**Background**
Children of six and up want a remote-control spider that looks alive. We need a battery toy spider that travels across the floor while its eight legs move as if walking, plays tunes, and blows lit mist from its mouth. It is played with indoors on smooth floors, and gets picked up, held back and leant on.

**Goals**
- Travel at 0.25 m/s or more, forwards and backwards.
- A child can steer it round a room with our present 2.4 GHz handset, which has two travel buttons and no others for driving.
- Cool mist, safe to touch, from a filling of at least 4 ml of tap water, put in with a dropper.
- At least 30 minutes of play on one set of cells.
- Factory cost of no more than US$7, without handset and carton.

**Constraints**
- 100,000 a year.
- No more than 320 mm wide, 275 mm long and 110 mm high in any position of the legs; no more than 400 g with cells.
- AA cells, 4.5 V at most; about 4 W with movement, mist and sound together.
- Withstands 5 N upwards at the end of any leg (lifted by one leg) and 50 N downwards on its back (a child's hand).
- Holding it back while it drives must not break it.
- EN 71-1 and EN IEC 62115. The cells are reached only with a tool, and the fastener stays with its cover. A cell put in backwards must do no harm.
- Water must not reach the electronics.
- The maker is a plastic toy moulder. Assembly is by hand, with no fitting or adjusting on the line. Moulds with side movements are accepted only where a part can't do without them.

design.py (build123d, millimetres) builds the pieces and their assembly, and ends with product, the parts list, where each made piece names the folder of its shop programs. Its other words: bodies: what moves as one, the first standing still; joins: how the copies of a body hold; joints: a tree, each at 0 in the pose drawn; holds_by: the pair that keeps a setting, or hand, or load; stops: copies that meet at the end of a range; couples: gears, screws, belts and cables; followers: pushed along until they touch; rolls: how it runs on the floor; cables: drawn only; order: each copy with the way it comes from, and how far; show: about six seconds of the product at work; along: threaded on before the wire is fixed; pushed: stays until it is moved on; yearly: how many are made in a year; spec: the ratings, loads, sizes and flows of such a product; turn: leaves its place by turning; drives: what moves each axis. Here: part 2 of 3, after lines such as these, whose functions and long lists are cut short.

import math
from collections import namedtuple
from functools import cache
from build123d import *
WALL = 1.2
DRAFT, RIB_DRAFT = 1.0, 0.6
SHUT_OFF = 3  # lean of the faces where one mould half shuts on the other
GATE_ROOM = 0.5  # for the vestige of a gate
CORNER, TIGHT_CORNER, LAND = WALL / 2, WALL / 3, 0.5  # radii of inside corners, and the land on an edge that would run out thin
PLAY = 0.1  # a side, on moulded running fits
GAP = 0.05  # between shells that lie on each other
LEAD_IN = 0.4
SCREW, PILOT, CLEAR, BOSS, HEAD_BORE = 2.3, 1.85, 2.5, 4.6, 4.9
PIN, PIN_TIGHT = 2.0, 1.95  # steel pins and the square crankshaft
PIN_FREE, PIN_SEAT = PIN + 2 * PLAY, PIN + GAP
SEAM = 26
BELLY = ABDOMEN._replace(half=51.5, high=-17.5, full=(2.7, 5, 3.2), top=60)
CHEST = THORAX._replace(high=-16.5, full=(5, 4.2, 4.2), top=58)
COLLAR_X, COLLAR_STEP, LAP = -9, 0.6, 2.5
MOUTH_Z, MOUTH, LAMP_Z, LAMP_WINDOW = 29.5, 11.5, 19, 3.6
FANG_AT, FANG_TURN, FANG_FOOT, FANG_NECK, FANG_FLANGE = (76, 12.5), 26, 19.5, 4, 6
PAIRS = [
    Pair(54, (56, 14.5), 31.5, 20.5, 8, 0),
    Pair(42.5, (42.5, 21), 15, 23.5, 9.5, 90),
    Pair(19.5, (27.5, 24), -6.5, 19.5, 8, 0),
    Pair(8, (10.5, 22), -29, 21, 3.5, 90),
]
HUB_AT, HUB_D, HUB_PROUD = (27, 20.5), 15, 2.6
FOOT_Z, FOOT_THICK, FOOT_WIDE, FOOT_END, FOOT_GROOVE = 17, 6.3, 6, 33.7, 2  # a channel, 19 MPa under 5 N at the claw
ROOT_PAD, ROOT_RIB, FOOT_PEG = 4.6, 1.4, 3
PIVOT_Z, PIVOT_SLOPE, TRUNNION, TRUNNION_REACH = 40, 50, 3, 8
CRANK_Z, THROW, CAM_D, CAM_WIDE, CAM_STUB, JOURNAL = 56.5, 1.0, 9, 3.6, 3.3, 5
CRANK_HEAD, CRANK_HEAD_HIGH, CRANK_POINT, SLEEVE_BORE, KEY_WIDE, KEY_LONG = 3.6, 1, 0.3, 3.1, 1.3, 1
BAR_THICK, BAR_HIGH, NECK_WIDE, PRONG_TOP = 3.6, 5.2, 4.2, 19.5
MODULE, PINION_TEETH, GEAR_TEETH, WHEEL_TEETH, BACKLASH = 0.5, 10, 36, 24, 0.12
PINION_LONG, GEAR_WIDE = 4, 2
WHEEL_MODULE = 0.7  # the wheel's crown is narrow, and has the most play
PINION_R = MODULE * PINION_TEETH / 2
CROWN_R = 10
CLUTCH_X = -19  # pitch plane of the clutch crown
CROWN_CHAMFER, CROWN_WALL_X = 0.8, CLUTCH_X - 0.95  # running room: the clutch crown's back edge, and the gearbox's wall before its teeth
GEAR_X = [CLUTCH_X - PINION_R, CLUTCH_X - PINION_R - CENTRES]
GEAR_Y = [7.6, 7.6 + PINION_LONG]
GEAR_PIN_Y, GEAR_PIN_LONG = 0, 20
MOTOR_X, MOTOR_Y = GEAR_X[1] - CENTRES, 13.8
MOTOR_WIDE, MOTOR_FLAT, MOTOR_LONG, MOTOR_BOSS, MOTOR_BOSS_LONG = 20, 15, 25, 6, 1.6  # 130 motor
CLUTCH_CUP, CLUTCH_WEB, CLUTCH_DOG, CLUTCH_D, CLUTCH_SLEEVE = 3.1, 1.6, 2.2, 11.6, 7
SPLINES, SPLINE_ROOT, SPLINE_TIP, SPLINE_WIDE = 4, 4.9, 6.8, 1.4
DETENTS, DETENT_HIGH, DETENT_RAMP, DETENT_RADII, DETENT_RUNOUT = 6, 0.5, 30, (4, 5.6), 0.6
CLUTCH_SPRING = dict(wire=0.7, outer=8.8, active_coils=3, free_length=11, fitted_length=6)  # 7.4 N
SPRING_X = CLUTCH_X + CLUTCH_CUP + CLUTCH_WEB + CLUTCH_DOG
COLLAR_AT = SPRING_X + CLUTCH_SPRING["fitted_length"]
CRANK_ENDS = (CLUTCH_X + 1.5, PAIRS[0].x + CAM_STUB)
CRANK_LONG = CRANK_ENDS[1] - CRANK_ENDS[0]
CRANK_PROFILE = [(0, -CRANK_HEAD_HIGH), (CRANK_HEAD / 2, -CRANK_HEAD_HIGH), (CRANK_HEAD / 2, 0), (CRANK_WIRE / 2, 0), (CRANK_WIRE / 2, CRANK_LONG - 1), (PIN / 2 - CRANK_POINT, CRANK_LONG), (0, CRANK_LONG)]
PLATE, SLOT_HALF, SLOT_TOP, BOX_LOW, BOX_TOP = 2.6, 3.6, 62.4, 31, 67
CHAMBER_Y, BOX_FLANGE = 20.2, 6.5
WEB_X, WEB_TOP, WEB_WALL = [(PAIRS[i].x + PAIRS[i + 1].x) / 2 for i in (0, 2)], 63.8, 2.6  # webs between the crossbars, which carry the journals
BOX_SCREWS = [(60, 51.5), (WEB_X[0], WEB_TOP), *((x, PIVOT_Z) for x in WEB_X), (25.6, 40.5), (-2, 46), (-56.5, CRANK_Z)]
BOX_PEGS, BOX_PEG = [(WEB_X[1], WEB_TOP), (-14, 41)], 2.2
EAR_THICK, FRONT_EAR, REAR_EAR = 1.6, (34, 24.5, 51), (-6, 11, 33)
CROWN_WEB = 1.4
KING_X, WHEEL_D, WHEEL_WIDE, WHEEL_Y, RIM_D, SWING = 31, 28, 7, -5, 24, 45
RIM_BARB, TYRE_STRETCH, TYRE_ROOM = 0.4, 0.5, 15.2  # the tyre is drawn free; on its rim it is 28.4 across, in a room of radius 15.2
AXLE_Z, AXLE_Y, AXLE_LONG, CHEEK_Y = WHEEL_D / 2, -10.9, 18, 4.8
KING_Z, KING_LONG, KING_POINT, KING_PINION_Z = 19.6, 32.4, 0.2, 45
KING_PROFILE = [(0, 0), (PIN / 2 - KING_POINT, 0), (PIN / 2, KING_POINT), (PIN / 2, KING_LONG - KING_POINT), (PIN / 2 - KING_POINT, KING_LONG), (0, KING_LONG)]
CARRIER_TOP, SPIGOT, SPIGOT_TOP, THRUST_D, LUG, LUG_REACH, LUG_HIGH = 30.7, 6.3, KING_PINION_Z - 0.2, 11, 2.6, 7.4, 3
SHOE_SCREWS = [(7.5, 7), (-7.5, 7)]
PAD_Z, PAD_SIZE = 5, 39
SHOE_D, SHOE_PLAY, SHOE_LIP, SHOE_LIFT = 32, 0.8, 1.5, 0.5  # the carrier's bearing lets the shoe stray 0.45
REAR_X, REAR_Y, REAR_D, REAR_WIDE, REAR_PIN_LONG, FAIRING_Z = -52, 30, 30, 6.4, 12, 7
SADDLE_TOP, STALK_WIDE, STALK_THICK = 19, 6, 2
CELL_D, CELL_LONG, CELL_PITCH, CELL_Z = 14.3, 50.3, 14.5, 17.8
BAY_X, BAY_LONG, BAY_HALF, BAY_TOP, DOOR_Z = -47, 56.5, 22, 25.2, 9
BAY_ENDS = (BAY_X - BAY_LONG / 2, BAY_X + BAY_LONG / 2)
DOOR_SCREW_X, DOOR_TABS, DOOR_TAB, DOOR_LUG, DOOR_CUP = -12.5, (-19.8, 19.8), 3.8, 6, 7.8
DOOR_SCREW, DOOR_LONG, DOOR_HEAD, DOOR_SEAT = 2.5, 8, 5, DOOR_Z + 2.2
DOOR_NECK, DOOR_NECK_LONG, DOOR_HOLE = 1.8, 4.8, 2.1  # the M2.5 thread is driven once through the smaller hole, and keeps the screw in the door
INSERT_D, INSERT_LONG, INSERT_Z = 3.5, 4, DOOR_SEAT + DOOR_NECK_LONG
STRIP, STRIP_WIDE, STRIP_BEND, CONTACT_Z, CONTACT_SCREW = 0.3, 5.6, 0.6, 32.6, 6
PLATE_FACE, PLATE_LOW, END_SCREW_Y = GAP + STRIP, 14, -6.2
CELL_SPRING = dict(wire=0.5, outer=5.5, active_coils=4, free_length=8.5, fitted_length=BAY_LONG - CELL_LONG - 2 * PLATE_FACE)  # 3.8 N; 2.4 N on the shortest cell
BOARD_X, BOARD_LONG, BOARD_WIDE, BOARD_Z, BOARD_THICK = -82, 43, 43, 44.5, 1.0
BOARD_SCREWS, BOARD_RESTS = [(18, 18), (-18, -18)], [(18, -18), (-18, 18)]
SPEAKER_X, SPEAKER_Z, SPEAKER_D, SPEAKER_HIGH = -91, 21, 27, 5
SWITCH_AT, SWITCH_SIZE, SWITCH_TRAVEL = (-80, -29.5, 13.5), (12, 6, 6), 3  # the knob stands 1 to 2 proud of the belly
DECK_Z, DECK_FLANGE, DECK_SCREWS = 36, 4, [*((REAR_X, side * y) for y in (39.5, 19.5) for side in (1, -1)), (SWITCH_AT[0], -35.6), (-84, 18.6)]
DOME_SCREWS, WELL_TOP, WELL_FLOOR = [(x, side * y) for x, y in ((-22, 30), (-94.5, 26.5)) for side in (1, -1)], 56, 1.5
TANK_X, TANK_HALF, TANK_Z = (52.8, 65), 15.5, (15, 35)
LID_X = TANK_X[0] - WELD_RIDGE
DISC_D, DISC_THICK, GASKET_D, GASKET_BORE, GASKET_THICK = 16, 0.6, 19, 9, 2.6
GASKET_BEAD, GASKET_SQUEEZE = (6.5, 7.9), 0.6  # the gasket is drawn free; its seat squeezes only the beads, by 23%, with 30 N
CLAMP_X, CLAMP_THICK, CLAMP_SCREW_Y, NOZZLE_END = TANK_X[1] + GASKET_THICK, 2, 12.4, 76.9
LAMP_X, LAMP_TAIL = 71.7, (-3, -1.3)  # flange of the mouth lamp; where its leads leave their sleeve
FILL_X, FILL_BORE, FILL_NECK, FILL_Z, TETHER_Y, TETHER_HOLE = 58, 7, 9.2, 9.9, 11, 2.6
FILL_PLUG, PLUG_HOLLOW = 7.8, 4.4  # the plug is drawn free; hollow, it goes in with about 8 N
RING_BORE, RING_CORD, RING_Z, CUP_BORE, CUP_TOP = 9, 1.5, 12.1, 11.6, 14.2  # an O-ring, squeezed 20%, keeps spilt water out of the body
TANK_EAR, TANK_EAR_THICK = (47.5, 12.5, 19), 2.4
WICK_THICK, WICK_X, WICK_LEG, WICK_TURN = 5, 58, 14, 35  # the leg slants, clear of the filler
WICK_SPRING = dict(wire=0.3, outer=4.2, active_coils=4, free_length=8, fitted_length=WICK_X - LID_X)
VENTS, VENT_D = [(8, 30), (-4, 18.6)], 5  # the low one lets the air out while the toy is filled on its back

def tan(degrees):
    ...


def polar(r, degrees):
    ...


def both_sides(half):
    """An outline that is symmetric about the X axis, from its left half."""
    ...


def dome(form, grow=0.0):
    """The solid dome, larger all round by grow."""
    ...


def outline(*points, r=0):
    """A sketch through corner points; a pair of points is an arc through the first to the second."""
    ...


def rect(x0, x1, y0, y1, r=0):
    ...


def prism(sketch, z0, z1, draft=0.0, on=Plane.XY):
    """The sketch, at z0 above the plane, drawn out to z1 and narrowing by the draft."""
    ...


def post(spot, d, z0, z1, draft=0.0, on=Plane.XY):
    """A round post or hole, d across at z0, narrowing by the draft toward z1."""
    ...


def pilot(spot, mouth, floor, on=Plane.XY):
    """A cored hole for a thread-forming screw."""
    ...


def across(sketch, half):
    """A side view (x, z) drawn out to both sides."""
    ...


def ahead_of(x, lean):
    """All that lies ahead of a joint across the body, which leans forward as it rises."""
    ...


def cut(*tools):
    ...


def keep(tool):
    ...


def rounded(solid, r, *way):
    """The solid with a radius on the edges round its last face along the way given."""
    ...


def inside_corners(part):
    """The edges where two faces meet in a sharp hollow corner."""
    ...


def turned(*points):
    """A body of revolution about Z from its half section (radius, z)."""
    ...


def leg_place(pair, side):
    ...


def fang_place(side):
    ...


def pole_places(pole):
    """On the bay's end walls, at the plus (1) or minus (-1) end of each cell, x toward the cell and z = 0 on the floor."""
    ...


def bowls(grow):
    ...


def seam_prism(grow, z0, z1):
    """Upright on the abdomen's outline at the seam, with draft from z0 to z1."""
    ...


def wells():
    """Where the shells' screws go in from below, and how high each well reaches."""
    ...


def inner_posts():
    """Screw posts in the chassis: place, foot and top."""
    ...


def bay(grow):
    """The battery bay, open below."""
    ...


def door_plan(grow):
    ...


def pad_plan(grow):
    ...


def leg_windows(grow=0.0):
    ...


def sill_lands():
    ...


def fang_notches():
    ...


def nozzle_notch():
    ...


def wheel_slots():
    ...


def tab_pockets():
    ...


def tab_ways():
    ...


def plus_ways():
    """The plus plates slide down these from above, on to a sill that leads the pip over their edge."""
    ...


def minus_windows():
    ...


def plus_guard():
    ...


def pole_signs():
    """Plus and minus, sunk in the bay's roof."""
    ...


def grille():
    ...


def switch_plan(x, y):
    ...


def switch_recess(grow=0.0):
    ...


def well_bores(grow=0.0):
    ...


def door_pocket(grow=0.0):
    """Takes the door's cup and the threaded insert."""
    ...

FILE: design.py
@cache
def make_chassis():
    speaker, box, (long, wide, _) = (SPEAKER_X, 0), bay(WALL), SWITCH_SIZE
    with BuildPart() as below:  # what stands out under the belly
        add(prism(rect(BAY_ENDS[0] - 6, DOOR_SCREW_X + 6, -BAY_HALF - 3, BAY_HALF + 3, r=4), DOOR_Z, 15, -10))
        add([prism(rect(REAR_X - 15.5, REAR_X + 15.5, side * REAR_Y - 4.8, side * REAR_Y + 4.8, r=2), FAIRING_Z, 15, -10) for side in (1, -1)])
    with BuildPart() as outside:
        add(prism(rect(-130, 90, -60, 60), 0, SEAM - 0.5))
        for bowl in bowls(-WALL / 2):
            cut(bowl)
    with BuildPart() as speaker_seat:  # a ring, rounded into the floor
        tube = post(speaker, SPEAKER_D + 2.5, SPEAKER_Z + 2, DOOR_Z, -RIB_DRAFT) - post(speaker, SPEAKER_D - 1.6, SPEAKER_Z + 3, 5, RIB_DRAFT)
        add([tube, post(speaker, SPEAKER_D + 6, DOOR_Z, SPEAKER_Z - 2) - dome(BELLY, GAP - WALL)])
        fillet([e for e in inside_corners(speaker_seat.part) if tube.is_inside(e @ 0.5, 0.01)], CORNER)
        cut(post(speaker, SPEAKER_D + 0.3, SPEAKER_Z, 30))
    with BuildPart() as fittings:
        add(prism(door_plan(WALL), DOOR_Z, DOOR_Z + 2 * WALL))
        add([post((DOOR_SCREW_X, 0), DOOR_CUP + 2.7, DOOR_Z, DOOR_SEAT + 2 * WALL, DRAFT), post((DOOR_SCREW_X, 0), 2 * INSERT_D, INSERT_Z + INSERT_LONG + 1.7, DOOR_Z, -RIB_DRAFT)])
        add([post(spot, HEAD_BORE + 2.2, top, DOOR_Z, -RIB_DRAFT) for spot, top in wells()])
        add([post(spot, BOSS, top, foot - WALL, -RIB_DRAFT) for spot, foot, top in inner_posts()])
        cut(*(pilot(spot, top, max(top - 10, foot + 0.6, 12.5)) for spot, foot, top in inner_posts()))
        add([prism(rect(REAR_X - 3, REAR_X + 3, side * REAR_Y - 7.2, side * REAR_Y + 7.2), SADDLE_TOP, DOOR_Z, -RIB_DRAFT) for side in (1, -1)])
        add(speaker_seat.part)
        add(prism(switch_plan(long / 2 + 1.3, wide / 2 + 1.3), SWITCH_AT[2] + 3, DOOR_Z, -RIB_DRAFT))
        cut(prism(switch_plan(long / 2 + PLAY, wide / 2 + PLAY), SWITCH_AT[2], 25))
        cut(outside.part)
    with BuildPart() as fang_seats:
        add([prism(rect(-6.8, -2.2, -4.3, 4.3), SEAM, DOOR_Z, -RIB_DRAFT).moved(fang_place(side)) for side in (1, -1)])
        cut(outside.part - prism(rect(60, 90, -30, 30), FANG_FOOT - 1, SEAM + 1))
        cut(*(prism(rect(-7.5, -5, -1.4, 1.4), FANG_FOOT + 1, SEAM + 1, -RIB_DRAFT).moved(fang_place(side)) for side in (1, -1)))  # passes the vestige of the fang's gate
    with BuildPart() as lip:  # locates the abdomen dome
        add(seam_prism(-WALL - PLAY, SEAM + 2, SEAM + 0.01).moved(Pos(0, 0, -0.01)) - ahead_of(COLLAR_X - 5, 0))
        add(dome(BELLY, -WALL / 2) - ahead_of(COLLAR_X - 5, 0))
        cut(seam_prism(-WALL - PLAY - 1.15, 12, SEAM + 3))
    with BuildPart() as chassis:
        add([dome(CHEST), prism(pad_plan(0), PAD_Z, 12.5, -4)])
        fillet(inside_corners(chassis.part), TIGHT_CORNER)
        add(dome(BELLY))
        fillet(inside_corners(chassis.part), CORNER)  # the waist
        add(below.part)
        for bowl in bowls(-WALL):
            cut(bowl)
        add(lip.part)
        add(box)
        fillet([e for e in inside_corners(chassis.part) if box.is_inside(e @ 0.5, 0.01)], CORNER)
        add(fang_seats.part)
        cut(*(prism(rect(-5.6, -3.6, -FANG_FLANGE / 2 - PLAY, FANG_FLANGE / 2 + PLAY), FANG_FOOT, SEAM + 1, -RIB_DRAFT).moved(fang_place(side)) for side in (1, -1)))
        cut(rounded(prism(pad_plan(-WALL), PAD_Z + WALL, 14, -4), CORNER, 0, 0, -1), *leg_windows(), *sill_lands(), *fang_notches(), nozzle_notch())
        add([fittings.part, *(post((TANK_EAR[0], side * TANK_EAR[1]), BOSS + 0.1, 11, PAD_Z + WALL / 2, -RIB_DRAFT) for side in (1, -1))])
        fillet([e for e in inside_corners(chassis.part) if any(math.dist(spot, tuple(e @ 0.5)[:2]) < HEAD_BORE - 0.5 for spot in DOME_SCREWS)], CORNER)
        add(post((FILL_X, 0), CUP_BORE + 2 * WALL, FILL_Z, CUP_TOP))
        cut(bay(0), prism(door_plan(0), DOOR_Z - 1, DOOR_Z + WALL), door_pocket())
        add([plus_guard().moved(place) for place in pole_places(1)])
        cut(prism(rect(BAY_ENDS[1], DOOR_SCREW_X, -DOOR_LUG / 2 - 0.2, DOOR_LUG / 2 + 0.2), DOOR_Z - 1, DOOR_Z + WALL))
        cut(*tab_pockets(), *tab_ways(), *plus_ways(), *minus_windows(), *pole_signs(), *wheel_slots(), *well_bores(), switch_recess())
        cut(
            *(post(spot, CLEAR, top - 2, top + 1) for spot, top in wells()),
            *(post(spot, 2, 5, 19) for spot in grille()),
            *(prism(rect(REAR_X - 1.05, REAR_X + 1.05, y - REAR_PIN_LONG / 2 - PLAY, y + REAR_PIN_LONG / 2 + PLAY), (REAR_D - PIN) / 2, SADDLE_TOP + 1, -RIB_DRAFT) for y in (REAR_Y, -REAR_Y)),
            prism(switch_plan(1 + SWITCH_TRAVEL / 2 + 0.5, 1.4), SWITCH_AT[2] - 2, SWITCH_AT[2] + 1),
            post((KING_X, 0), SHOE_D + 2 * SHOE_PLAY, 4, 8),
            post((FILL_X, 0), FILL_NECK + 0.4, 8, CUP_TOP), post((FILL_X, 0), CUP_BORE, FILL_Z + 1.3, CUP_TOP), post((FILL_X, 0), CUP_BORE + 0.8, CUP_TOP, CUP_TOP - 0.8, 30),
            post((FILL_X, TETHER_Y), TETHER_HOLE, 8, 14),
        )
    return chassis.part


@cache
def make_battery_door():
    spot, back = (DOOR_SCREW_X, 0), BAY_ENDS[0] - WALL - 0.15
    top = DOOR_Z + WALL
    with BuildPart() as door:
        add(prism(door_plan(-0.2), top, DOOR_Z, 3))
        add([post(spot, DOOR_CUP, DOOR_Z, DOOR_SEAT + WALL), prism(rect(BAY_ENDS[1], DOOR_SCREW_X, -DOOR_LUG / 2, DOOR_LUG / 2), DOOR_Z, top)])
        add([across(outline((back - 2, top + GAP), (back + 0.3, top + GAP), (back + 0.3, top - 0.5), (back + 2.2, top - 0.5), (back + 2.2, top + WALL), (back - 2, top + WALL - 0.05)), DOOR_TAB / 2).moved(Pos(0, y)) for y in DOOR_TABS])
        cut(post(spot, DOOR_HEAD + 0.4, DOOR_Z, DOOR_SEAT), post(spot, DOOR_HOLE, DOOR_Z, INSERT_Z))
    return door.part


def plate_corners():
    """The middle line of a contact strip: foot's end, bend, and the end of the plate that lies on the bay's wall."""
    x = PLATE_FACE - STRIP / 2
    return [(CONTACT_SCREW + 3, STRIP / 2), (x, STRIP / 2), (x, PLATE_LOW - CONTACT_Z)]


def contact(plates, y0, y1, holes):
    with BuildSketch() as side:
        with BuildLine():
            FilletPolyline(*plate_corners(), radius=STRIP_BEND + STRIP / 2)
        trace(line_width=STRIP)
    with BuildPart() as strip:
        add([across(side.face(), STRIP_WIDE / 2).moved(Pos(0, y)) for y in plates])
        add(prism(rect(CONTACT_SCREW - 3, CONTACT_SCREW + 3, y0, y1), 0, STRIP))
        cut(*(post((CONTACT_SCREW, y), d, -1, 1) for y, d in holes))
    return strip.part


BRIDGE_CONTACT = ((-CELL_PITCH / 2, CELL_PITCH / 2), -(CELL_PITCH + STRIP_WIDE) / 2, (CELL_PITCH + STRIP_WIDE) / 2, [(0, CLEAR)])
END_CONTACT = ((0,), END_SCREW_Y - 2.8, STRIP_WIDE / 2, [(END_SCREW_Y, CLEAR), (0, 1.2)])  # the small hole takes the lead


def make_bridge_contact():
    return contact(*BRIDGE_CONTACT)


def make_end_contact():
    return contact(*END_CONTACT)


def make_cell_spring():
    return coil(CELL_SPRING)


@cache
def make_deck():
    """Holds down the rear axles, the speaker and the switch, and carries the board."""
    top, saddle = DECK_Z + WALL, REAR_D / 2 + PIN / 2
    board = lambda spots: [(BOARD_X + x, y) for x, y in spots]
    front, rear, half = REAR_X + 3.8, REAR_X - 3.8, DECK_SCREWS[0][1] + 3
    plan = outline((front, half), (rear, half), (rear, 21.5), (-103, 21.5), (-103, -21.5), (-87.5, -21.5), (-87.5, -38.5), (-72.5, -38.5), (-72.5, -21.5), (rear, -21.5), (rear, -half), (front, -half), r=1.5)
    with BuildPart() as deck:
        add(prism(plan, DECK_Z, top))
        cut(*(prism(rect(*window, r=2), DECK_Z, top) for window in ((-86, REAR_X + 1, -14, 14), (-83, -77, -31, -19), (-99, -88.5, 3.5, 14), (-99, -88.5, -14, -3.5))))
        for y in (REAR_Y, -REAR_Y):  # a fork over each rear wheel, between two screws; its tongues go down the axle's slots
            add([prism(rect(x - 0.6, x + 0.6, y - 12, y + 11.5), top, top + DECK_FLANGE, RIB_DRAFT) for x in (REAR_X - 3, REAR_X + 3)])
            add(prism(rect(REAR_X - 0.6, REAR_X + 0.6, y - 5, y + 5), REAR_D + 1, DECK_Z, -RIB_DRAFT))
            for stalk in (y - 5, y + 5):
                for wide, foot in ((STALK_WIDE, SADDLE_TOP + 0.3), (PIN - 0.2, saddle)):
                    add(prism(rect(REAR_X - wide / 2, REAR_X + wide / 2, stalk - STALK_THICK / 2 + 0.2, stalk + STALK_THICK / 2 - 0.2), foot, DECK_Z, -RIB_DRAFT))
        add([prism(rect(x - 0.6, x + 0.6, SWITCH_AT[1] - 2, SWITCH_AT[1] + 2), SWITCH_AT[2] + SWITCH_SIZE[2], DECK_Z, -RIB_DRAFT) for x in (SWITCH_AT[0] - 5.2, SWITCH_AT[0] + 5.2)])
        add(prism(rect(SPEAKER_X - 4, SPEAKER_X + 4, -0.6, 0.6), SPEAKER_Z + SPEAKER_HIGH, DECK_Z, -RIB_DRAFT))
        add([*(post(spot, BOSS, BOARD_Z, top, -RIB_DRAFT) for spot in board(BOARD_SCREWS)), *(post(spot, 2.4, BOARD_Z, top, -DRAFT) for spot in board(BOARD_RESTS))])
        cut(*(pilot(spot, BOARD_Z, top) for spot in board(BOARD_SCREWS)), *(post(spot, CLEAR, DECK_Z, top) for spot in DECK_SCREWS))
    return deck.part


def make_main_board():
    with BuildPart() as board:
        with BuildSketch():
            Rectangle(BOARD_LONG, BOARD_WIDE)
            with Locations(*BOARD_SCREWS):
                Circle(CLEAR / 2, mode=Mode.SUBTRACT)
        extrude(amount=BOARD_THICK)
    return board.part


# ---------------------------------------------------------------- gears
def half_tooth(teeth, r, module):
    """Half the angle, in radians, that an involute tooth takes up at the radius r."""
    pitch_r, pressure = module * teeth / 2, math.radians(20)
    there = math.acos(min(pitch_r * math.cos(pressure) / r, 1))
    return (math.pi * module - BACKLASH) / 4 / pitch_r + math.tan(pressure) - pressure - math.tan(there) + there


def spur(teeth, gap_first=False, module=MODULE):
    """The outline of a spur gear, with a tooth (or a gap) on its X axis."""
    pitch_r = module * teeth / 2
    root, tip = pitch_r - 1.25 * module, pitch_r + module
    base = max(root, pitch_r * math.cos(math.radians(20)))
    points = []
    for i in range(teeth):
        at = lambda r, side: polar(r, 360 * (i + gap_first / 2) / teeth + side * math.degrees(half_tooth(teeth, r, module)))
        points += [at(root, -1), at(base, -1), (at((base + tip) / 2, -1), at(tip, -1)), at(tip, 1), (at((base + tip) / 2, 1), at(base, 1)), at(root, 1)]
    return outline(*points)


def crown_teeth(teeth, module=MODULE):
    """Face teeth of full height for the pinion, pointing up from their pitch plane z = 0; their flanks lean more toward the outside."""
    rows, pinion_r = [], module * PINION_TEETH / 2
    for r in (share * module * teeth / 2 for share in (0.967, 1.111)):
        rolling = r * PINION_TEETH / teeth
        lean = math.tan(math.acos(pinion_r * math.cos(math.radians(20)) / rolling))
        half = math.pi * r / teeth - rolling * half_tooth(PINION_TEETH, rolling, module) - BACKLASH / 2
        side = [(half + (pinion_r - rolling - z) * lean, z) for z in (-1.25 * module, module)]
        rows.append(Wire.make_polygon([(r, y, z) for y, z in (*side, *((-y, z) for y, z in reversed(side)))]))
    tooth = Solid.make_loft(rows, ruled=True)
    return [tooth.rotate(Axis.Z, 360 * i / teeth) for i in range(teeth)]


def square(side, z):
    return rect(-side / 2, side / 2, -side / 2, side / 2).outer_wire().moved(Pos(0, 0, z))


def square_bore(z0, z1):
    """The press seat on the crankshaft, with a lead-in at each end."""
    mouth = PIN_TIGHT + 2 * CRANK_POINT
    return Solid.make_loft([square(mouth, z0), square(PIN_TIGHT, z0 + 0.5), square(PIN_TIGHT, z1 - 0.5), square(mouth, z1)], ruled=True)


def phase_key(angle, z0, z1, grow=0.0):
    """A tooth on a hub's end or, grown, its notch in the next hub: the stack on the crankshaft closes in one phase only."""
    half = KEY_WIDE / 2 + grow
    return prism(rect(1.55 - 10 * grow, 2.35 + 10 * grow, -half, half), z0, z1 + math.copysign(grow, z1 - z0)).rotate(Axis.Z, angle)


def bore(d, z0, z1):
    """A round bore with a lead-in at each end."""
    return turned((0, z0), (d / 2 + 0.2, z0), (d / 2, z0 + 0.3), (d / 2, z1 - 0.3), (d / 2 + 0.2, z1), (0, z1))


def pinion(module):
    with BuildPart() as gear:
        extrude(spur(PINION_TEETH, gap_first=True, module=module), PINION_LONG)
        cut(bore(PIN_TIGHT, 0, PINION_LONG))
    return gear.part


@cache
def make_pinion():
    return pinion(MODULE)


def make_wheel_pinion():
    return pinion(WHEEL_MODULE)


@cache
def make_compound_gear():
    with BuildPart() as gear:
        extrude(spur(PINION_TEETH, gap_first=True), PINION_LONG)
        add(prism(spur(GEAR_TEETH), PINION_LONG, PINION_LONG + GEAR_WIDE))
        cut(post((0, 0), 14.4, PINION_LONG + 1.2, 7) - post((0, 0), 4.6, 0, 7))
        cut(bore(PIN + 0.15, 0, PINION_LONG + GEAR_WIDE))
    return gear.part


def detents(runout=0.0):
    """The dog's ridges or, run out at both ends, the crown's grooves."""
    face, half = -CLUTCH_CUP - CLUTCH_WEB, DETENT_HIGH / tan(DETENT_RAMP)
    ridge = prism(outline((-half, face), (0, face + DETENT_HIGH), (half, face)), DETENT_RADII[0] - runout, DETENT_RADII[1] + runout, on=Plane.YZ)
    return [ridge.rotate(Axis.Z, 360 * i / DETENTS) for i in range(DETENTS)]


def splines(z0, z1, grow=0.0, draft=0.0):
    """The hub's splined shank or, grown, its way through the dog."""
    half = SPLINE_WIDE / 2 + grow
    rib = prism(rect(SPLINE_ROOT / 2 - 0.6, SPLINE_TIP / 2 - 0.1 + grow, -half, half), z0, z1, draft)
    return [post((0, 0), SPLINE_ROOT + 2 * grow, z0, z1, draft), *(rib.rotate(Axis.Z, 360 * i / SPLINES) for i in range(SPLINES))]


@cache
def make_clutch_crown():
    """Turns on the hub and stays against its flange, so it keeps its depth of mesh while the clutch slips."""
    root, web, inner = -1.25 * MODULE, -CLUTCH_CUP - CLUTCH_WEB, CLUTCH_SLEEVE / 2 + PLAY
    with BuildPart() as crown:
        add(turned((8.5, root), (CROWN_R + 0.1, root), (CROWN_R, web), (inner, web), (inner, -CLUTCH_CUP), (8.4, -CLUTCH_CUP)))
        chamfer(crown.faces().sort_by(Axis.Z)[0].outer_wire().edges(), CROWN_CHAMFER)
        add(crown_teeth(GEAR_TEETH))
        cut(*detents(DETENT_RUNOUT))
    return crown.part


@cache
def make_clutch_dog():
    """Slides on the hub's splines; 7.4 N of spring seat its ridges in the crown. They ratchet at 39 mN m greased, and at 70 dry."""
    face = -CLUTCH_CUP - CLUTCH_WEB
    with BuildPart() as dog:
        add([post((0, 0), CLUTCH_D, face, face - CLUTCH_DOG), *detents()])
        cut(*splines(face, face - CLUTCH_DOG, PLAY))
    return dog.part


@cache
def make_clutch_hub():
    """First on the crankshaft: it stops on the shaft's head, which takes the spring's force."""
    back, front = CLUTCH_X - CRANK_ENDS[0], CLUTCH_X - COLLAR_AT
    shoulder = -CLUTCH_CUP - CLUTCH_WEB + 2 * PLAY
    with BuildPart() as hub:
        add([post((0, 0), CLUTCH_D, -CLUTCH_CUP, back), post((0, 0), CLUTCH_SLEEVE, -CLUTCH_CUP, shoulder), *splines(shoulder, front, draft=RIB_DRAFT)])
        cut(square_bore(back - 6, back), post((0, 0), SLEEVE_BORE, front, back - 6, RIB_DRAFT))
    return hub.part


@cache
def make_spring_collar():
    """Seat of the clutch spring, rear journal, and spacer from the hub to the rear eccentric."""
    flange, journal, end = CLUTCH_SPRING["outer"] / 2 + 0.1, JOURNAL / 2, PAIRS[3].x - CAM_STUB - COLLAR_AT
    with BuildPart() as collar:
        add(turned((0, 0), (flange, 0), (flange, WALL), (journal, WALL), (journal, 5), (journal - 0.1, end), (0, end)))
        cut(square_bore(0, 6), post((0, 0), SLEEVE_BORE, end, 6, RIB_DRAFT))
    return collar.part


def coil(spring):
    with BuildPart() as tube:
        with BuildSketch():
            Circle(spring["outer"] / 2)
            Circle(spring["outer"] / 2 - spring["wire"], mode=Mode.SUBTRACT)
        extrude(amount=spring["fitted_length"])
    return tube.part


def make_clutch_spring():
    return coil(CLUTCH_SPRING)


@cache
def make_drive_crown():
    """Its two shoulders locate the crankshaft; its sleeve and hub space the middle eccentrics and key their phase."""
    root, hub, pitch = -1.25 * MODULE, JOURNAL / 2, KING_X + PINION_R
    web, front, back = root - CROWN_WEB, pitch - PAIRS[1].x + CAM_STUB, pitch - PAIRS[2].x - CAM_STUB
    with BuildPart() as crown:
        add(turned((0, back), (hub - 0.1, back), (hub, 0.75), (3.6, 0.75), (3.7, root), (CROWN_R + 0.1, root), (CROWN_R + 0.1, web), (3.7, web), (3.7, -2.95), (hub, -2.95), (hub, front), (0, front)))
        add([*crown_teeth(GEAR_TEETH), phase_key(180, back, back + KEY_LONG), phase_key(270, front, front - KEY_LONG)])
        cut(square_bore(front, 0.75), post((0, 0), SLEEVE_BORE, back, 0.75, RIB_DRAFT))
    return crown.part


@cache
def make_eccentric():
    """Its rim is a slice of a ball, so that the fork can slew on it; two hubs, keyed a quarter turn apart, make a journal."""
    end = (PAIRS[0].x - PAIRS[1].x) / 2
    edge = math.sqrt(CAM_D**2 - CAM_WIDE**2) / 2
    with BuildPart() as cam:
        add(turned((0, -CAM_WIDE / 2), (edge, -CAM_WIDE / 2), ((CAM_D / 2, 0), (edge, CAM_WIDE / 2)), (0, CAM_WIDE / 2)).moved(Pos(THROW, 0)))
        add([post((0, 0), JOURNAL, -CAM_STUB, end), phase_key(0, end, end + KEY_LONG)])
        cut(square_bore(-CAM_STUB, end), phase_key(90, end, end - KEY_LONG - GATE_ROOM, PLAY), phase_key(180, -CAM_STUB, KEY_LONG - CAM_STUB, PLAY))
    return cam.part


def make_crankshaft():
    """Wire, reduced square, headed and pointed: each part is pressed on over the point until it meets the one before."""
    with BuildPart() as shaft:
        with BuildSketch():
            Rectangle(PIN, PIN)
        extrude(amount=CRANK_LONG)
        add(post((0, 0), CRANK_HEAD, -CRANK_HEAD_HIGH, 0))
        keep(turned(*CRANK_PROFILE))
    return shaft.part


# ---------------------------------------------------------------- crossbars
def pivot_axis():
    c, s = polar(1, PIVOT_SLOPE)
    return Vector(c, 0, s)


def trunnions(d):
    """A round-ended rod on the crossbar's slanted axis."""
    r, q = d / 2, d / 2 / math.sqrt(2)
    rod = turned((0, -TRUNNION_REACH - r), ((q, -TRUNNION_REACH - q), (r, -TRUNNION_REACH)), (r, TRUNNION_REACH), ((q, TRUNNION_REACH + q), (0, TRUNNION_REACH + r)))
    return rod.rotate(Axis.Y, 90 - PIVOT_SLOPE)


def under_bar(pair):
    """The left half of a crossbar's underside (y, z), from its pivot."""
    high, low = -BAR_HIGH / 2, FOOT_Z - PIVOT_Z
    return [(pair.drop - 3 - (high - low) * tan(SHUT_OFF), high), (pair.drop - 3, low)]


def hip_place(pair):
    """The left leg's place, from the crossbar's pivot."""
    return Pos(-pair.x, 0, -PIVOT_Z) * leg_place(pair, 1)


def foot_grooves(pair, grow=0.0):
    """Core the left foot from below, each side of its screw."""
    half, spans = FOOT_GROOVE / 2 + grow, ((pair.elbow + 2.5, HUB_AT[0] - 2.6), (HUB_AT[0] + 2.6, FOOT_END - 1.3))
    return [prism(rect(r0 - grow, r1 + grow, -half, half, r=0.6), FOOT_Z - 1, FOOT_Z + 3.6 + grow, DRAFT).moved(hip_place(pair)) for r0, r1 in spans]


def crossbar(pair):
    """Carries a left and a right leg, and rocks on slanted trunnions: each leg lifts as it swings; only its feet show."""
    low, top, fork = FOOT_Z - PIVOT_Z, BAR_HIGH / 2, CAM_D / 2 + PLAY
    hip, seat = hip_place(pair), FOOT_Z + FOOT_THICK
    heel = Vector(0, pair.drop, low)
    neck = (hip * Pos(pair.elbow, 0, FOOT_Z)).position - heel
    half = [(0, -top), *under_bar(pair), (pair.drop + 2.2, low), (pair.drop + 1.8, 0.8), (pair.drop, top), (fork + 3.3, top), (fork + 1.6, PRONG_TOP), (fork + 0.3, PRONG_TOP), (fork + 0.03, PRONG_TOP - 1), (fork - 0.13, top), (0, top)]
    thick = lambda z: BAR_THICK / 2 - z * tan(RIB_DRAFT)
    with BuildPart() as foot:
        add(prism(rect(pair.elbow - 0.5, FOOT_END, -FOOT_WIDE / 2, FOOT_WIDE / 2, r=1.5), FOOT_Z, seat, DRAFT).moved(hip))
        add(prism(rect(HUB_AT[0] + ROOT_PAD / 2 + PLAY, FOOT_END - ROOT_RIB - PLAY, -2, 2, r=0.6), seat, seat + FOOT_PEG, 6).moved(hip))
        add(prism(rect(-1, neck.length + 2, -NECK_WIDE / 2, NECK_WIDE / 2, r=1.5), 0, FOOT_THICK, DRAFT, Plane(heel, x_dir=neck, z_dir=(0, 0, 1))))
        cut(post((HUB_AT[0], 0), CLEAR, 15, 25).moved(hip))
    with BuildPart() as bar:
        add(prism(outline(*half), -3, 3, on=Plane.YZ))
        keep(across(outline((-thick(low), low), (thick(low), low), (thick(PRONG_TOP), PRONG_TOP), (-thick(PRONG_TOP), PRONG_TOP)), 40))
        add(foot.part)
        cut(*foot_grooves(pair))
        mirror(about=Plane.XZ)
        add(trunnions(TRUNNION))
    return bar.part


def make_front_crossbar():
    return crossbar(PAIRS[0])


def make_second_crossbar():
    return crossbar(PAIRS[1])


def make_third_crossbar():
    return crossbar(PAIRS[2])


def make_rear_crossbar():
    return crossbar(PAIRS[3])


# ---------------------------------------------------------------- gearbox
def motor_section(grow):
    r, flat = MOTOR_WIDE / 2 + grow, MOTOR_FLAT / 2 + grow
    rise = math.sqrt(r * r - flat * flat)
    return outline((flat, -rise), (flat, rise), ((0, r), (-flat, rise)), (-flat, -rise), ((0, -r), (flat, -rise)))


def gearbox_plan():
    """Its nose reaches down to the tank, and backs it when the fill plug is pushed in."""
    low, high, foot = CRANK_Z - 12.1, CRANK_Z + 12.1, TANK_Z[1] + PLAY
    return outline(
        (-59.5, CRANK_Z - 3), (-53.5, low), (-22, low), (-10, BOX_LOW), (PAIRS[0].x, BOX_LOW), (PAIRS[0].x, 42), (57.8, 42), (59.4, foot), (62.6, foot), (62.6, 53), (61.5, 63), (58, BOX_TOP),
        (5.5, BOX_TOP), (0, 63), (-9, 63), (-9.8, high), (-53.5, high), (-59.5, CRANK_Z + 3),
    )


def barrel(side, x0, x1, r, corner=0.0):
    """A half drum about the crankshaft, its ends drafted."""
    drum = post((0, CRANK_Z), 2 * r, x0 - 1, x1 + 1, on=Plane.YZ)
    half = (drum & prism(rect(x0, x1, CRANK_Z - r - 1, CRANK_Z + r + 1), 0, -side * (r + 0.5), RIB_DRAFT, Plane.XZ)).solid()
    return half.fillet(corner, half.edges().filter_by(GeomType.LINE, reverse=True)) if corner else half


def chamber(grow):
    """Side view of the room for the motor and the spur gears."""
    x0, x1, high, corner = MOTOR_X - MOTOR_FLAT / 2 - 2 * PLAY - grow, -11.1 + grow, 10.9 + grow, 3.8 + 0.6 * grow
    return outline(*both_sides([(x0, high), (x1 - corner, high), (x1, high - corner)]), r=1.5 + grow).moved(Pos(0, CRANK_Z))


def lug_pocket(side, grow):
    """Where the carrier's lug swings; its floor is the stop."""
    deep = polar(LUG_REACH, SWING / 2)[1] + LUG / 2
    return prism(rect(KING_X - LUG_REACH - 2, KING_X - 5 + grow, BOX_LOW - WALL + grow, CARRIER_TOP + LUG_HIGH + 0.5 + grow), 0, -side * (deep + grow), SHUT_OFF, Plane.XZ)


def funnel(spot, d, y, way):
    """The lead-in of a hole along Y whose mouth lies at y; way: toward its floor."""
    return post(spot, d + 2 * LEAD_IN + 0.2, -y + way * 0.1, -y - way * LEAD_IN, 45, Plane.XZ)

def gearbox_rooms(side):
    """All that is hollowed out of a gearbox half from its inner face."""
    shaft = lambda d, x0, x1: post((0, CRANK_Z), d, x0, x1, on=Plane.YZ)
    running, free, top = JOURNAL + 2 * PLAY, JOURNAL + 0.6, KING_PINION_Z + PINION_LONG + 0.4
    wide, narrow, pin = SPIGOT / 2 + PLAY, SPIGOT / 2 + PLAY - (SPIGOT_TOP - CARRIER_TOP) * tan(RIB_DRAFT), PIN_FREE / 2
    king = turned(  # the carrier goes in from below, its pinion first
        (0, 29), (wide + LEAD_IN, 29), (wide + LEAD_IN, CARRIER_TOP + PLAY), (wide, CARRIER_TOP + PLAY + LEAD_IN), (narrow, SPIGOT_TOP), (3.4, SPIGOT_TOP), (3.4, top),
        (pin + LEAD_IN, top), (pin, top + LEAD_IN), (pin, KING_Z + KING_LONG + 0.4), (0, KING_Z + KING_LONG + 0.4),
    )
    rooms = [
        shaft(running, PAIRS[1].x, PAIRS[0].x), shaft(running, PAIRS[3].x, PAIRS[2].x), shaft(running, 36, PAIRS[1].x), shaft(running, -6, -1),
        shaft(free, -1, PAIRS[3].x), shaft(free, PAIRS[2].x, 33), barrel(side, -14, COLLAR_AT + WALL + 0.4, 5), barrel(side, KING_X + 1.55, KING_X + 5.55, CROWN_R + 0.5, TIGHT_CORNER),
        king.moved(Pos(KING_X, 0)), lug_pocket(side, 0),
        *(trunnions(TRUNNION + 2 * PLAY).moved(Pos(pair.x, 0, PIVOT_Z)) for pair in PAIRS),
    ]
    if side > 0:
        return [*rooms, rounded(prism(chamber(0), 0, -CHAMBER_Y, RIB_DRAFT, Plane.XZ), CORNER, 0, 1, 0)]
    seat = prism(motor_section(0.2).moved(Pos(MOTOR_X, CRANK_Z)), 0, MOTOR_LONG - MOTOR_Y, RIB_DRAFT, Plane.XZ)
    return [*rooms, seat, *(pilot(spot, 0, 7.5, Plane.XZ) for spot in BOX_SCREWS), barrel(side, CROWN_WALL_X, SPRING_X + 0.9, CROWN_R + 0.5)]


def pinion_room(grow=0.0):
    """Round the motor's pinion, open to the outside of the left half."""
    return post((MOTOR_X, CRANK_Z), MOTOR_BOSS + 0.8 + 2 * grow, grow - MOTOR_Y - MOTOR_BOSS_LONG, -CHAMBER_Y - 2, -SHUT_OFF, Plane.XZ)


def bar_slots(side):
    return [prism(rect(pair.x - SLOT_HALF, pair.x + SLOT_HALF, 25, SLOT_TOP), 0, -side * 10, -RIB_DRAFT, Plane.XZ) for pair in PAIRS]


def gearbox_half(side):
    out = lambda sketch, y0, y1, draft=RIB_DRAFT: prism(sketch, -side * y0, -side * y1, draft, Plane.XZ)
    pin = lambda spot, d, y0, y1, draft=0: post(spot, d, -side * y0, -side * y1, draft, Plane.XZ)
    with BuildPart() as half:
        add(out(gearbox_plan(), 0, PLATE, 0))
        add(out(outline((56, BOX_TOP + 0.4), (6, BOX_TOP + 0.4), (0, 63), (-4, 63), (-4, 61.2), (0.8, 61.2), (6.6, BOX_TOP - 1.1), (56, BOX_TOP - 1.1)), 0, BOX_FLANGE))  # stiffens the bridges over the crossbars' slots
        fillet(inside_corners(half.part).filter_by_position(Axis.Z, BOX_TOP - 1.5, BOX_TOP - 0.5).sort_by(SortBy.LENGTH)[-1], TIGHT_CORNER)
        add([barrel(side, KING_X + 0.3, KING_X + 6.8, CROWN_R + 1.7), barrel(side, -13, COLLAR_AT + 2.9, 6.2)])
        add([barrel(side, x0, x1, JOURNAL / 2 + 1.5) for x0, x1 in ((36, PAIRS[1].x), (PAIRS[2].x + 1, 32), (-6, PAIRS[3].x))])
        add([barrel(side, x - SLOT_HALF, x + SLOT_HALF, JOURNAL / 2 + WEB_WALL) for x in WEB_X])
        add([out(rect(x - 0.9, x + 0.9, PIVOT_Z + 3, CRANK_Z - 3.4), 0, PLATE + 2.2) for x in WEB_X])
        add([post((KING_X, 0), 9.2, 43.7, 50.6), post((KING_X, 0), SPIGOT + 2.5, CARRIER_TOP + 1, 44), post((KING_X, 0), THRUST_D, CARRIER_TOP + PLAY, CARRIER_TOP + 1.5), lug_pocket(side, WALL)])
        for x, y, z in (FRONT_EAR, REAR_EAR):  # ears, slotted for their screws
            more = y * tan(0.5)
            add(out(rect(x - 3.5, x + 3.5, z - more, z + EAR_THICK + more), 0, y + 2.9, 0.5))
            cut(post((x, side * y), CLEAR, z - 1, z + 3), prism(rect(x - CLEAR / 2, x + CLEAR / 2, *sorted((side * y, side * (y + 5)))), z - 1, z + 3))
        x, y, z = FRONT_EAR
        add(out(rect(x - 0.8, x + 0.8, z, z + 9), 0, y - 2.8) & prism(outline((0, z), (side * y, z), (side * y, z + 3), (0, z + 17)), x - 1, x + 1, on=Plane.YZ))
        if side > 0:
            add(rounded(out(chamber(WALL), 0, CHAMBER_Y + WALL), CORNER + WALL, 0, 1, 0))
        else:
            add([out(motor_section(1.4).moved(Pos(MOTOR_X, CRANK_Z)), 0, MOTOR_LONG - MOTOR_Y + WALL), barrel(side, CROWN_WALL_X - WALL, SPRING_X + 2.1, CROWN_R + 1.7)])
            add([pin(spot, BOSS, 7, 1, -RIB_DRAFT) for spot in BOX_SCREWS])
            add(out(rect(x - 1.5, x + 1.5, 43.6, 45.1), 0, 19))  # keeps the leads off the crossbars
        keep(prism(rect(-70, 70, *sorted((0, side * 40))), 20, 80))
        cut(*gearbox_rooms(side))
        cut(*bar_slots(side))
        gears, motor, post_y = [(x, CRANK_Z) for x in GEAR_X], (MOTOR_X, CRANK_Z), GEAR_Y[1] + PINION_LONG + GEAR_WIDE + 0.2
        if side > 0:
            add([pin(spot, 4.6, post_y, CHAMBER_Y + 0.5) for spot in gears])
            add(out(rect(GEAR_X[0] + 1.25, GEAR_X[0] + 2.8, CRANK_Z - 1.5, CRANK_Z + 1.5), GEAR_Y[1] + GEAR_WIDE + 0.2, CHAMBER_Y + 0.5, -RIB_DRAFT))
            seat = pin(motor, MOTOR_BOSS + 3.4, MOTOR_Y, CHAMBER_Y + 0.5, -RIB_DRAFT)  # holds the motor's front boss, and is its end stop
            add(seat & out(rect(MOTOR_X - 6, MOTOR_X + 1.3, CRANK_Z - 6, CRANK_Z + 6), MOTOR_Y - 1, CHAMBER_Y + 1, -RIB_DRAFT))
            cut(pin(motor, MOTOR_BOSS + PLAY, MOTOR_Y - 1, post_y), funnel(motor, MOTOR_BOSS + PLAY, MOTOR_Y, 1), pinion_room())
            cut(*(hole for spot in gears for hole in (pin(spot, PIN_SEAT, 15, CHAMBER_Y), funnel(spot, PIN_SEAT, post_y, 1))))
            cut(*(hole for spot in BOX_SCREWS for hole in (pin(spot, CLEAR, -1, 5), pin(spot, HEAD_BORE - 0.2, PLATE, BOX_FLANGE + 1, -RIB_DRAFT))))
            add([part for spot in BOX_PEGS for part in (pin(spot, BOX_PEG, 1, -1.8), pin(spot, BOX_PEG, -1.8, -2.3, 35))])
        else:
            add([pin(spot, 4.2, 0.2 - y, 1, -RIB_DRAFT) - prism(rect(CROWN_WALL_X + 0.03, 0, 0, 90), 2, -20, -RIB_DRAFT, Plane.XZ) for spot, y in zip(gears, GEAR_Y)])
            cut(*(hole for spot, y in zip(gears, GEAR_Y) for hole in (pin(spot, PIN + 0.02, -GEAR_PIN_Y, -20, -0.5), funnel(spot, PIN_SEAT - 0.2, y - 0.2, -1))))
            cut(*(hole for spot in BOX_PEGS for hole in (pin(spot, BOX_PEG + 0.1, -1, 5), funnel(spot, BOX_PEG + 0.1, 0, -1))))
            cut(pin(motor, 10.4, 10, 14), out(rect(MOTOR_X - 1.8, MOTOR_X + 1.8, CRANK_Z - 8.6, CRANK_Z + 8.6), 10, 14, 0))
    return half.part


@cache
def make_left_gearbox_half():
    return gearbox_half(1)


@cache
def make_right_gearbox_half():
    return gearbox_half(-1)


# ---------------------------------------------------------------- wheels
def make_king_shaft():
    """Knurled under both pinions."""
    with BuildPart() as shaft:
        add(turned(*KING_PROFILE))
    return shaft.part


def cheeks():
    """The carrier's two cheeks in plan, one each side of the wheel's hub."""
    return [rect(-4, 4, AXLE_Y - 1.3, WHEEL_Y - WHEEL_WIDE / 2 - 0.7), rect(-6.5, 6.5, CHEEK_Y, AXLE_Y + AXLE_LONG + 1.2)]


def king_relief(grow=0.0):
    """The king shaft runs in the carrier only just above the wheel's pinion; its top runs in the gearbox."""
    return post((0, 0), 3.2 + 2 * grow, SPIGOT_TOP + grow, CARRIER_TOP - 1.5 - grow, RIB_DRAFT)


@cache
def make_wheel_carrier():
    """The wheel's pull swings its lug against one gearbox half going forward and against the other in reverse."""
    roof, foot, saddle = CARRIER_TOP - 1.5, AXLE_Z - PIN / 2, KING_Z + PINION_LONG + 0.2
    with BuildPart() as carrier:
        add([post((0, 0), 21, roof, CARRIER_TOP), prism(rect(-4.3, 4.3, AXLE_Y - 1.6, 0), roof, CARRIER_TOP)])
        add([prism(cheek, foot, roof + 0.5, -RIB_DRAFT) for cheek in cheeks()])
        add([prism(rect(-2.2, 2.2, -0.6, 2.4), saddle, roof + 0.5, -RIB_DRAFT), prism(rect(-0.8, 0.8, 2, CHEEK_Y + 0.5), saddle, roof + 0.5, -RIB_DRAFT)])  # backs the king shaft just above its pinion
        add([post(spot, BOSS, foot, CARRIER_TOP, -RIB_DRAFT) for spot in SHOE_SCREWS])
        add([post((0, 0), SPIGOT, CARRIER_TOP, SPIGOT_TOP, RIB_DRAFT), post(polar(LUG_REACH, 180 + SWING / 2), LUG, CARRIER_TOP, CARRIER_TOP + LUG_HIGH)])
        cut(bore(PIN_FREE, saddle, roof), king_relief(), *(hole for spot in SHOE_SCREWS for hole in (pilot(spot, foot, foot + 7.5), post(spot, 2.6, CARRIER_TOP, foot + 9, DRAFT))))
        cut(prism(rect(-1.05, 1.05, AXLE_Y - PLAY, AXLE_Y + AXLE_LONG + PLAY), foot, AXLE_Z + PIN / 2))
    return carrier.part


def shoe_slot():
    """Clears the fitted tyre by 0.6 or more all round."""
    half, rows = WHEEL_WIDE / 2 + 0.6, []
    for z in (PAD_Z - 0.5, PAD_Z + 3.5):
        x = math.sqrt(TYRE_ROOM**2 - (AXLE_Z - z) ** 2)
        rows.append(rect(-x, x, WHEEL_Y - half, WHEEL_Y + half, r=2.5).outer_wire().moved(Pos(0, 0, z)))
    return Solid.make_loft(rows, ruled=True)


@cache
def make_carrier_shoe():
    """Closes the pad round the wheel and holds the axle in the carrier; its rim lies over the chassis."""
    r, floor, top = SHOE_D / 2, PAD_Z + WALL, AXLE_Z - PIN / 2
    lip = floor + SHOE_LIFT
    with BuildPart() as shoe:
        add(turned((0, PAD_Z), (r, PAD_Z), (r, lip), (r + SHOE_LIP, lip), (r + SHOE_LIP, lip + WALL), (r - WALL, lip + WALL), (r - WALL, floor), (0, floor)))
        add([post(spot, HEAD_BORE + 2, top, floor - 0.5, -RIB_DRAFT) for spot in SHOE_SCREWS])
        add([prism(rect(x0, x1, y - 0.6, y + 0.6), top, floor - 0.5, -RIB_DRAFT) for x0, x1, y in ((-3, 3, AXLE_Y + 0.8), (-5, 5, AXLE_Y + AXLE_LONG - 0.8))])
        cut(shoe_slot(), *(post(spot, HEAD_BORE, top - WELL_FLOOR, 4, -RIB_DRAFT) for spot in SHOE_SCREWS), *(post(spot, CLEAR, 4, 20) for spot in SHOE_SCREWS))
    return shoe.part


def rim_seat(r):
    """The half section of the tyre's seat at the radius r, with the rib that keeps the tyre on."""
    return [(r, -1), (r + RIM_BARB, -0.5), (r + RIM_BARB, 0.5), (r, 1.4)]


@cache
def make_drive_wheel():
    """A dished wheel with its crown gear inside the rim."""
    half, rim, pitch = WHEEL_WIDE / 2, RIM_D / 2, -WHEEL_Y - WHEEL_MODULE * PINION_TEETH / 2
    root, ends = pitch - 1.25 * WHEEL_MODULE, (-half - 0.6, CHEEK_Y - 0.2 - WHEEL_Y)
    with BuildPart() as wheel:
        add(turned(
            (0, ends[0]), (2.1, ends[0]), (2.2, -0.7), (rim - 1.3, -0.7), (rim - 1.2, -half), (rim, -half), *rim_seat(rim), (rim, half - 0.4), (rim - 0.3, half),
            (rim - 1.2, half), (rim - 1.3, root), (2.2, root), (2.1, ends[1]), (0, ends[1]),
        ))
        add([tooth.moved(Pos(0, 0, pitch)) for tooth in crown_teeth(WHEEL_TEETH, WHEEL_MODULE)])
        cut(bore(PIN_FREE, *ends))
    return wheel.part


@cache
def make_tyre():
    half, r, inner = WHEEL_WIDE / 2, WHEEL_D / 2, (RIM_D - TYRE_STRETCH) / 2  # its groove takes the rim's rib
    with BuildPart() as tyre:
        add(turned((inner, -half), (r - 0.9, -half), ((r, 0), (r - 0.9, half)), (inner, half), *reversed(rim_seat(inner))))
    return tyre.part


@cache
def make_rear_wheel():
    half, r = REAR_WIDE / 2, REAR_D / 2
    with BuildPart() as wheel:
        add(turned(
            (0, -half - 0.2), (2.1, -half - 0.2), (2.2, -0.6), (r - 1.7, -0.6), (r - 1.6, -half), (r - 0.6, -half), ((r, 0), (r - 0.6, half)),
            (r - 1.6, half), (r - 1.7, 0.6), (2.2, 0.6), (2.1, half + 0.2), (0, half + 0.2),
        ))
        cut(bore(PIN_FREE, -half - 0.2, half + 0.2))
    return wheel.part


# ---------------------------------------------------------------- mist unit
WICK_PLACE = Pos(WICK_X, 0, MOUTH_Z) * Rot(WICK_TURN, 0, 0)


def tank_section(grow):
    return rect(-TANK_HALF - grow, TANK_HALF + grow, TANK_Z[0] - grow, TANK_Z[1] + grow, r=3 + grow)


def along_x(spot, d, x0, x1, draft=0):
    return post(spot, d, x0, x1, draft, Plane.YZ)


def clamp_screws():
    return [(side * CLAMP_SCREW_Y, MOUTH_Z) for side in (1, -1)]


@cache
def make_tank():
    back, front, mouth, filler = TANK_X[0], TANK_X[1] - WALL, (0, MOUTH_Z), (FILL_X, 0)
    guide = prism(rect(-0.5, 0.5, -9.5, -4.5), front - WICK_X - 3, front - WICK_X, on=Plane.YZ)
    with BuildPart() as room:
        add(rounded(prism(tank_section(-WALL), back, front, RIB_DRAFT, Plane.YZ), CORNER, 1, 0, 0))
        cut(*(prism(rect(y - 2.2, y + 2.2, z - 2.2, z + 2.2, r=1.5), front - 4, front, -RIB_DRAFT, Plane.YZ) for y, z in clamp_screws()))
        cut(*(guide.moved(WICK_PLACE * Pos(0, side * (WICK_THICK / 2 + 0.6))) for side in (1, -1)))
    with BuildPart() as tank:
        add([prism(tank_section(0), front, back - WALL, RIB_DRAFT, Plane.YZ), rounded(prism(tank_section(0), front, TANK_X[1], on=Plane.YZ), CORNER, 1, 0, 0)])
        add(post(filler, FILL_NECK + 1, RING_Z + 1.2, TANK_Z[0] + 0.5))
        fillet(inside_corners(tank.part), CORNER)
        keep(ahead_of(back, 0))
        add([along_x(mouth, GASKET_D + 2.6, front, CLAMP_X, RIB_DRAFT), *(along_x(spot, BOSS, front, CLAMP_X) for spot in clamp_screws())])
        add([post(filler, FILL_NECK, FILL_Z + LEAD_IN, TANK_Z[0]), post(filler, FILL_NECK, FILL_Z + LEAD_IN, FILL_Z, 25)])
        cut(room.part, rounded(along_x(mouth, GASKET_D + 0.4, TANK_X[1], 70), TIGHT_CORNER, -1, 0, 0), along_x(mouth, 7.8, front - 1, 70))
        cut(post(filler, FILL_BORE, 9, TANK_Z[0] + 2), post(filler, FILL_BORE + 0.9, FILL_Z, FILL_Z + 1.2, 25))
        cut(*(pilot(spot, CLAMP_X, front - 2.8, Plane.YZ) for spot in clamp_screws()), prism(rect(-1.6, 1.6, MOUTH_Z + 8, 45), TANK_X[1], 70, on=Plane.YZ))  # way for the disc's leads
    return tank.part


@cache
def make_tank_lid():
    face, (x, y, z) = LID_X, TANK_EAR
    with BuildPart() as lid:
        add(prism(tank_section(-0.1), face, face - WALL, 35, Plane.YZ))
        add(prism(tank_section(-0.3), face, TANK_X[0], 45, Plane.YZ) - prism(tank_section(-1), face, TANK_X[0], -45, Plane.YZ))  # energy director
        add(prism(tank_section(-WALL - GAP), face, face + 1.5, on=Plane.YZ) - prism(tank_section(-2 * WALL), face, face + 1.5, on=Plane.YZ))
        add(along_x((0, MOUTH_Z), WICK_SPRING["outer"] - 2 * WICK_SPRING["wire"] - 0.3, face, face + 2.5))
        for side in (1, -1):
            ear = rect(side * y - 2.8, side * y + 2.8, z, z + TANK_EAR_THICK)
            add([prism(ear, x, face - 0.1, -0.5, Plane.YZ), prism(ear, x, x - 2.4, on=Plane.YZ)])
            cut(post((x, side * y), CLEAR, z - 1, z + 3), prism(rect(x - 4, x, side * y - CLEAR / 2, side * y + CLEAR / 2), z - 1, z + 3))
        cut(*(along_x(spot, 1, face - 2, face + 2) for spot in VENTS))
    return lid.part


@cache
def make_nozzle_clamp():
    """A stiff flange from screw to screw, the nozzle, and a saddle that aims the mouth lamp at its window."""
    face, mouth, tip = CLAMP_X + CLAMP_THICK, (0, MOUTH_Z), CLAMP_SCREW_Y + 2.7
    wings = outline((-tip, MOUTH_Z - 3.2), (tip, MOUTH_Z - 3.2), (tip, MOUTH_Z + 2.7), (6, MOUTH_Z + 8.6), (-6, MOUTH_Z + 8.6), (-tip, MOUTH_Z + 2.7), r=2)
    with BuildPart() as clamp:
        add([along_x(mouth, GASKET_D + 2.6, CLAMP_X, CLAMP_X + WALL), along_x(mouth, GASKET_D + 0.6, CLAMP_X, face), prism(wings, CLAMP_X, face, on=Plane.YZ)])
        add([along_x(mouth, MOUTH - 0.5, face, NOZZLE_END, RIB_DRAFT), prism(rect(-3.2, 3.2, LAMP_Z + 0.8, LAMP_Z + 3.2, r=0.8), CLAMP_X + WALL, LAMP_X + 1.5, RIB_DRAFT, Plane.YZ)])
        cut(along_x(mouth, GASKET_BORE - 0.4, CLAMP_X, 80, RIB_DRAFT), *(along_x(spot, CLEAR, CLAMP_X, face) for spot in clamp_screws()))
        cut(along_x((0, LAMP_Z), 3.9, LAMP_X, 75))
    return clamp.part


@cache
def make_gasket():
    bead, half, slot = (GASKET_THICK + GASKET_SQUEEZE) / 2, GASKET_THICK / 2 - PLAY, DISC_THICK / 2
    inner, outer, (r0, r1) = GASKET_BORE / 2, GASKET_D / 2, GASKET_BEAD
    with BuildPart() as gasket:
        add(turned(
            (inner, -half), (r0 - 0.2, -half), (r0, -bead), (r1, -bead), (r1 + 0.2, -half), (outer, -half), (outer, half), (r1 + 0.2, half), (r1, bead), (r0, bead),
            (r0, slot), (DISC_D / 2, slot), (DISC_D / 2, -slot), (inner, -slot),
        ))
        cut(prism(rect(-1.2, 1.2, inner, outer + 1), 0, bead))  # way for the disc's leads, on the dry side
    return gasket.part


@cache
def make_fill_plug():
    cap, r, hollow, stud = FILL_NECK / 2 + 0.9, FILL_PLUG / 2, PLUG_HOLLOW / 2, TETHER_HOLE / 2
    with BuildPart() as plug:
        add(turned((0, -1.5), (cap, -1.5), (cap, 0), (r, 0), (r, 3.5), (FILL_BORE / 2 - 0.3, 5), (hollow, 5), (hollow - 0.1, 0), (0, 0)))
        add([prism(rect(-1.6, 1.6, 0, TETHER_Y + 2, r=1), -1.5, -0.5), prism(rect(-2, 2, -9, 0, r=1.5), -1.5, -0.5)])  # tether and pull tab
        add(turned((0, -1), (stud, -1), (stud, 2.3), (stud + 0.6, 2.3), (stud + 0.6, 2.9), (0.9, 4.5), (0, 4.5)).moved(Pos(0, TETHER_Y)))
    return plug.part


def wick_corners():
    disc, wall = TANK_X[1] + (GASKET_THICK - DISC_THICK) / 2, TANK_X[1] - WALL - 0.5
    foot, low, high = MOUTH_Z - WICK_LEG, MOUTH_Z - WICK_THICK / 2, MOUTH_Z + WICK_THICK / 2
    return [(x - WICK_X, z - MOUTH_Z) for x, z in ((WICK_X, foot), (wall, foot), (wall, low), (disc, low), (disc, high), (WICK_X, high))]


def make_wick():
    with BuildPart() as wick:
        extrude(outline(*wick_corners()), WICK_THICK)
    return wick.part


def make_wick_spring():
    return coil(WICK_SPRING)


# ---------------------------------------------------------------- bought parts
@cache
def make_screw(long):
    with BuildPart() as screw:
        add(turned((0, -long), (0.25, -long), (SCREW / 2, 1.84 - long), (SCREW / 2, 0), (2.2, 0), (2.2, 1.1), (1.45, 1.9), (0, 1.9)))
        cut(prism(rect(-1.1, 1.1, -0.25, 0.25), 0.9, 2), prism(rect(-0.25, 0.25, -1.1, 1.1), 0.9, 2))
    return screw.part


def make_door_screw():
    r, neck, head = DOOR_SCREW / 2, DOOR_NECK / 2, DOOR_HEAD / 2
    with BuildPart() as screw:
        add(turned((0, -DOOR_LONG), (neck, -DOOR_LONG), (r, 0.3 - DOOR_LONG), (r, -DOOR_NECK_LONG), (neck, -DOOR_NECK_LONG), (neck, 0), (head, 0), (head, 1), (1.5, 2.1), (0, 2.1)))
        cut(prism(rect(-1.2, 1.2, -0.3, 0.3), 1, 2.2), prism(rect(-0.3, 0.3, -1.2, 1.2), 1, 2.2))
    return screw.part


def make_door_insert():
    with BuildPart() as insert:
        add(post((0, 0), INSERT_D, -INSERT_LONG, 0))
        cut(post((0, 0), DOOR_SCREW, -INSERT_LONG, 0))
    return insert.part


@cache
def make_pin(long):
    with BuildPart() as pin:
        Cylinder(PIN / 2, long, align=(Align.CENTER, Align.CENTER, Align.MIN))
        chamfer(pin.edges().filter_by(GeomType.CIRCLE), 0.2)
    return pin.part


def make_cell():
    r = CELL_D / 2
    with BuildPart() as cell:
        add(turned((0, 0), (r - 0.4, 0), (r, 0.5), (r, 48.6), (r - 0.4, 49.1), (2.55, 49.1), (2.55, CELL_LONG), (0, CELL_LONG)))
    return cell.part


def lamp_body():
    return turned((0, 0), (1.9, 0), (1.9, 1), (1.5, 1), (1.5, 3.66), ((1.06, 4.72), (0, 5.16)))


@cache
def make_lamp():
    with BuildPart() as lamp:
        add([lamp_body(), *(prism(rect(x - 0.25, x + 0.25, -0.25, 0.25), -4, 0) for x in (-1.25, 1.25))])
    return lamp.part


def make_mouth_lamp():
    """Red and blue in one lens; it comes with its three legs bent, wired and sleeved."""
    y, z = LAMP_TAIL
    with BuildPart() as lamp:
        add([lamp_body(), prism(rect(-1.5, 1.5, -0.25, 0.25), z, 0), prism(rect(-2, 2, y, 0.5), z - 0.6, z + 0.6)])
    return lamp.part


def make_filler_ring():
    with BuildPart() as seal:
        Torus((RING_BORE + RING_CORD) / 2, RING_CORD / 2)
    return seal.part


def make_motor_case():
    with BuildPart() as case:
        add([prism(motor_section(0), -MOTOR_LONG, 0), post((0, 0), MOTOR_BOSS, 0, MOTOR_BOSS_LONG), post((0, 0), 10, -MOTOR_LONG - 2, -MOTOR_LONG)])
        add([prism(rect(-1, 1, y - 0.15, y + 0.15), -MOTOR_LONG - 3, -MOTOR_LONG) for y in (7, -7)])
        cut(post((0, 0), PIN + 0.06, -MOTOR_LONG + 1, 2))
    return case.part


def make_motor_rotor():
    with BuildPart() as shaft:
        add(post((0, 0), PIN, -MOTOR_LONG + 1.1, 9.5))
    return shaft.part
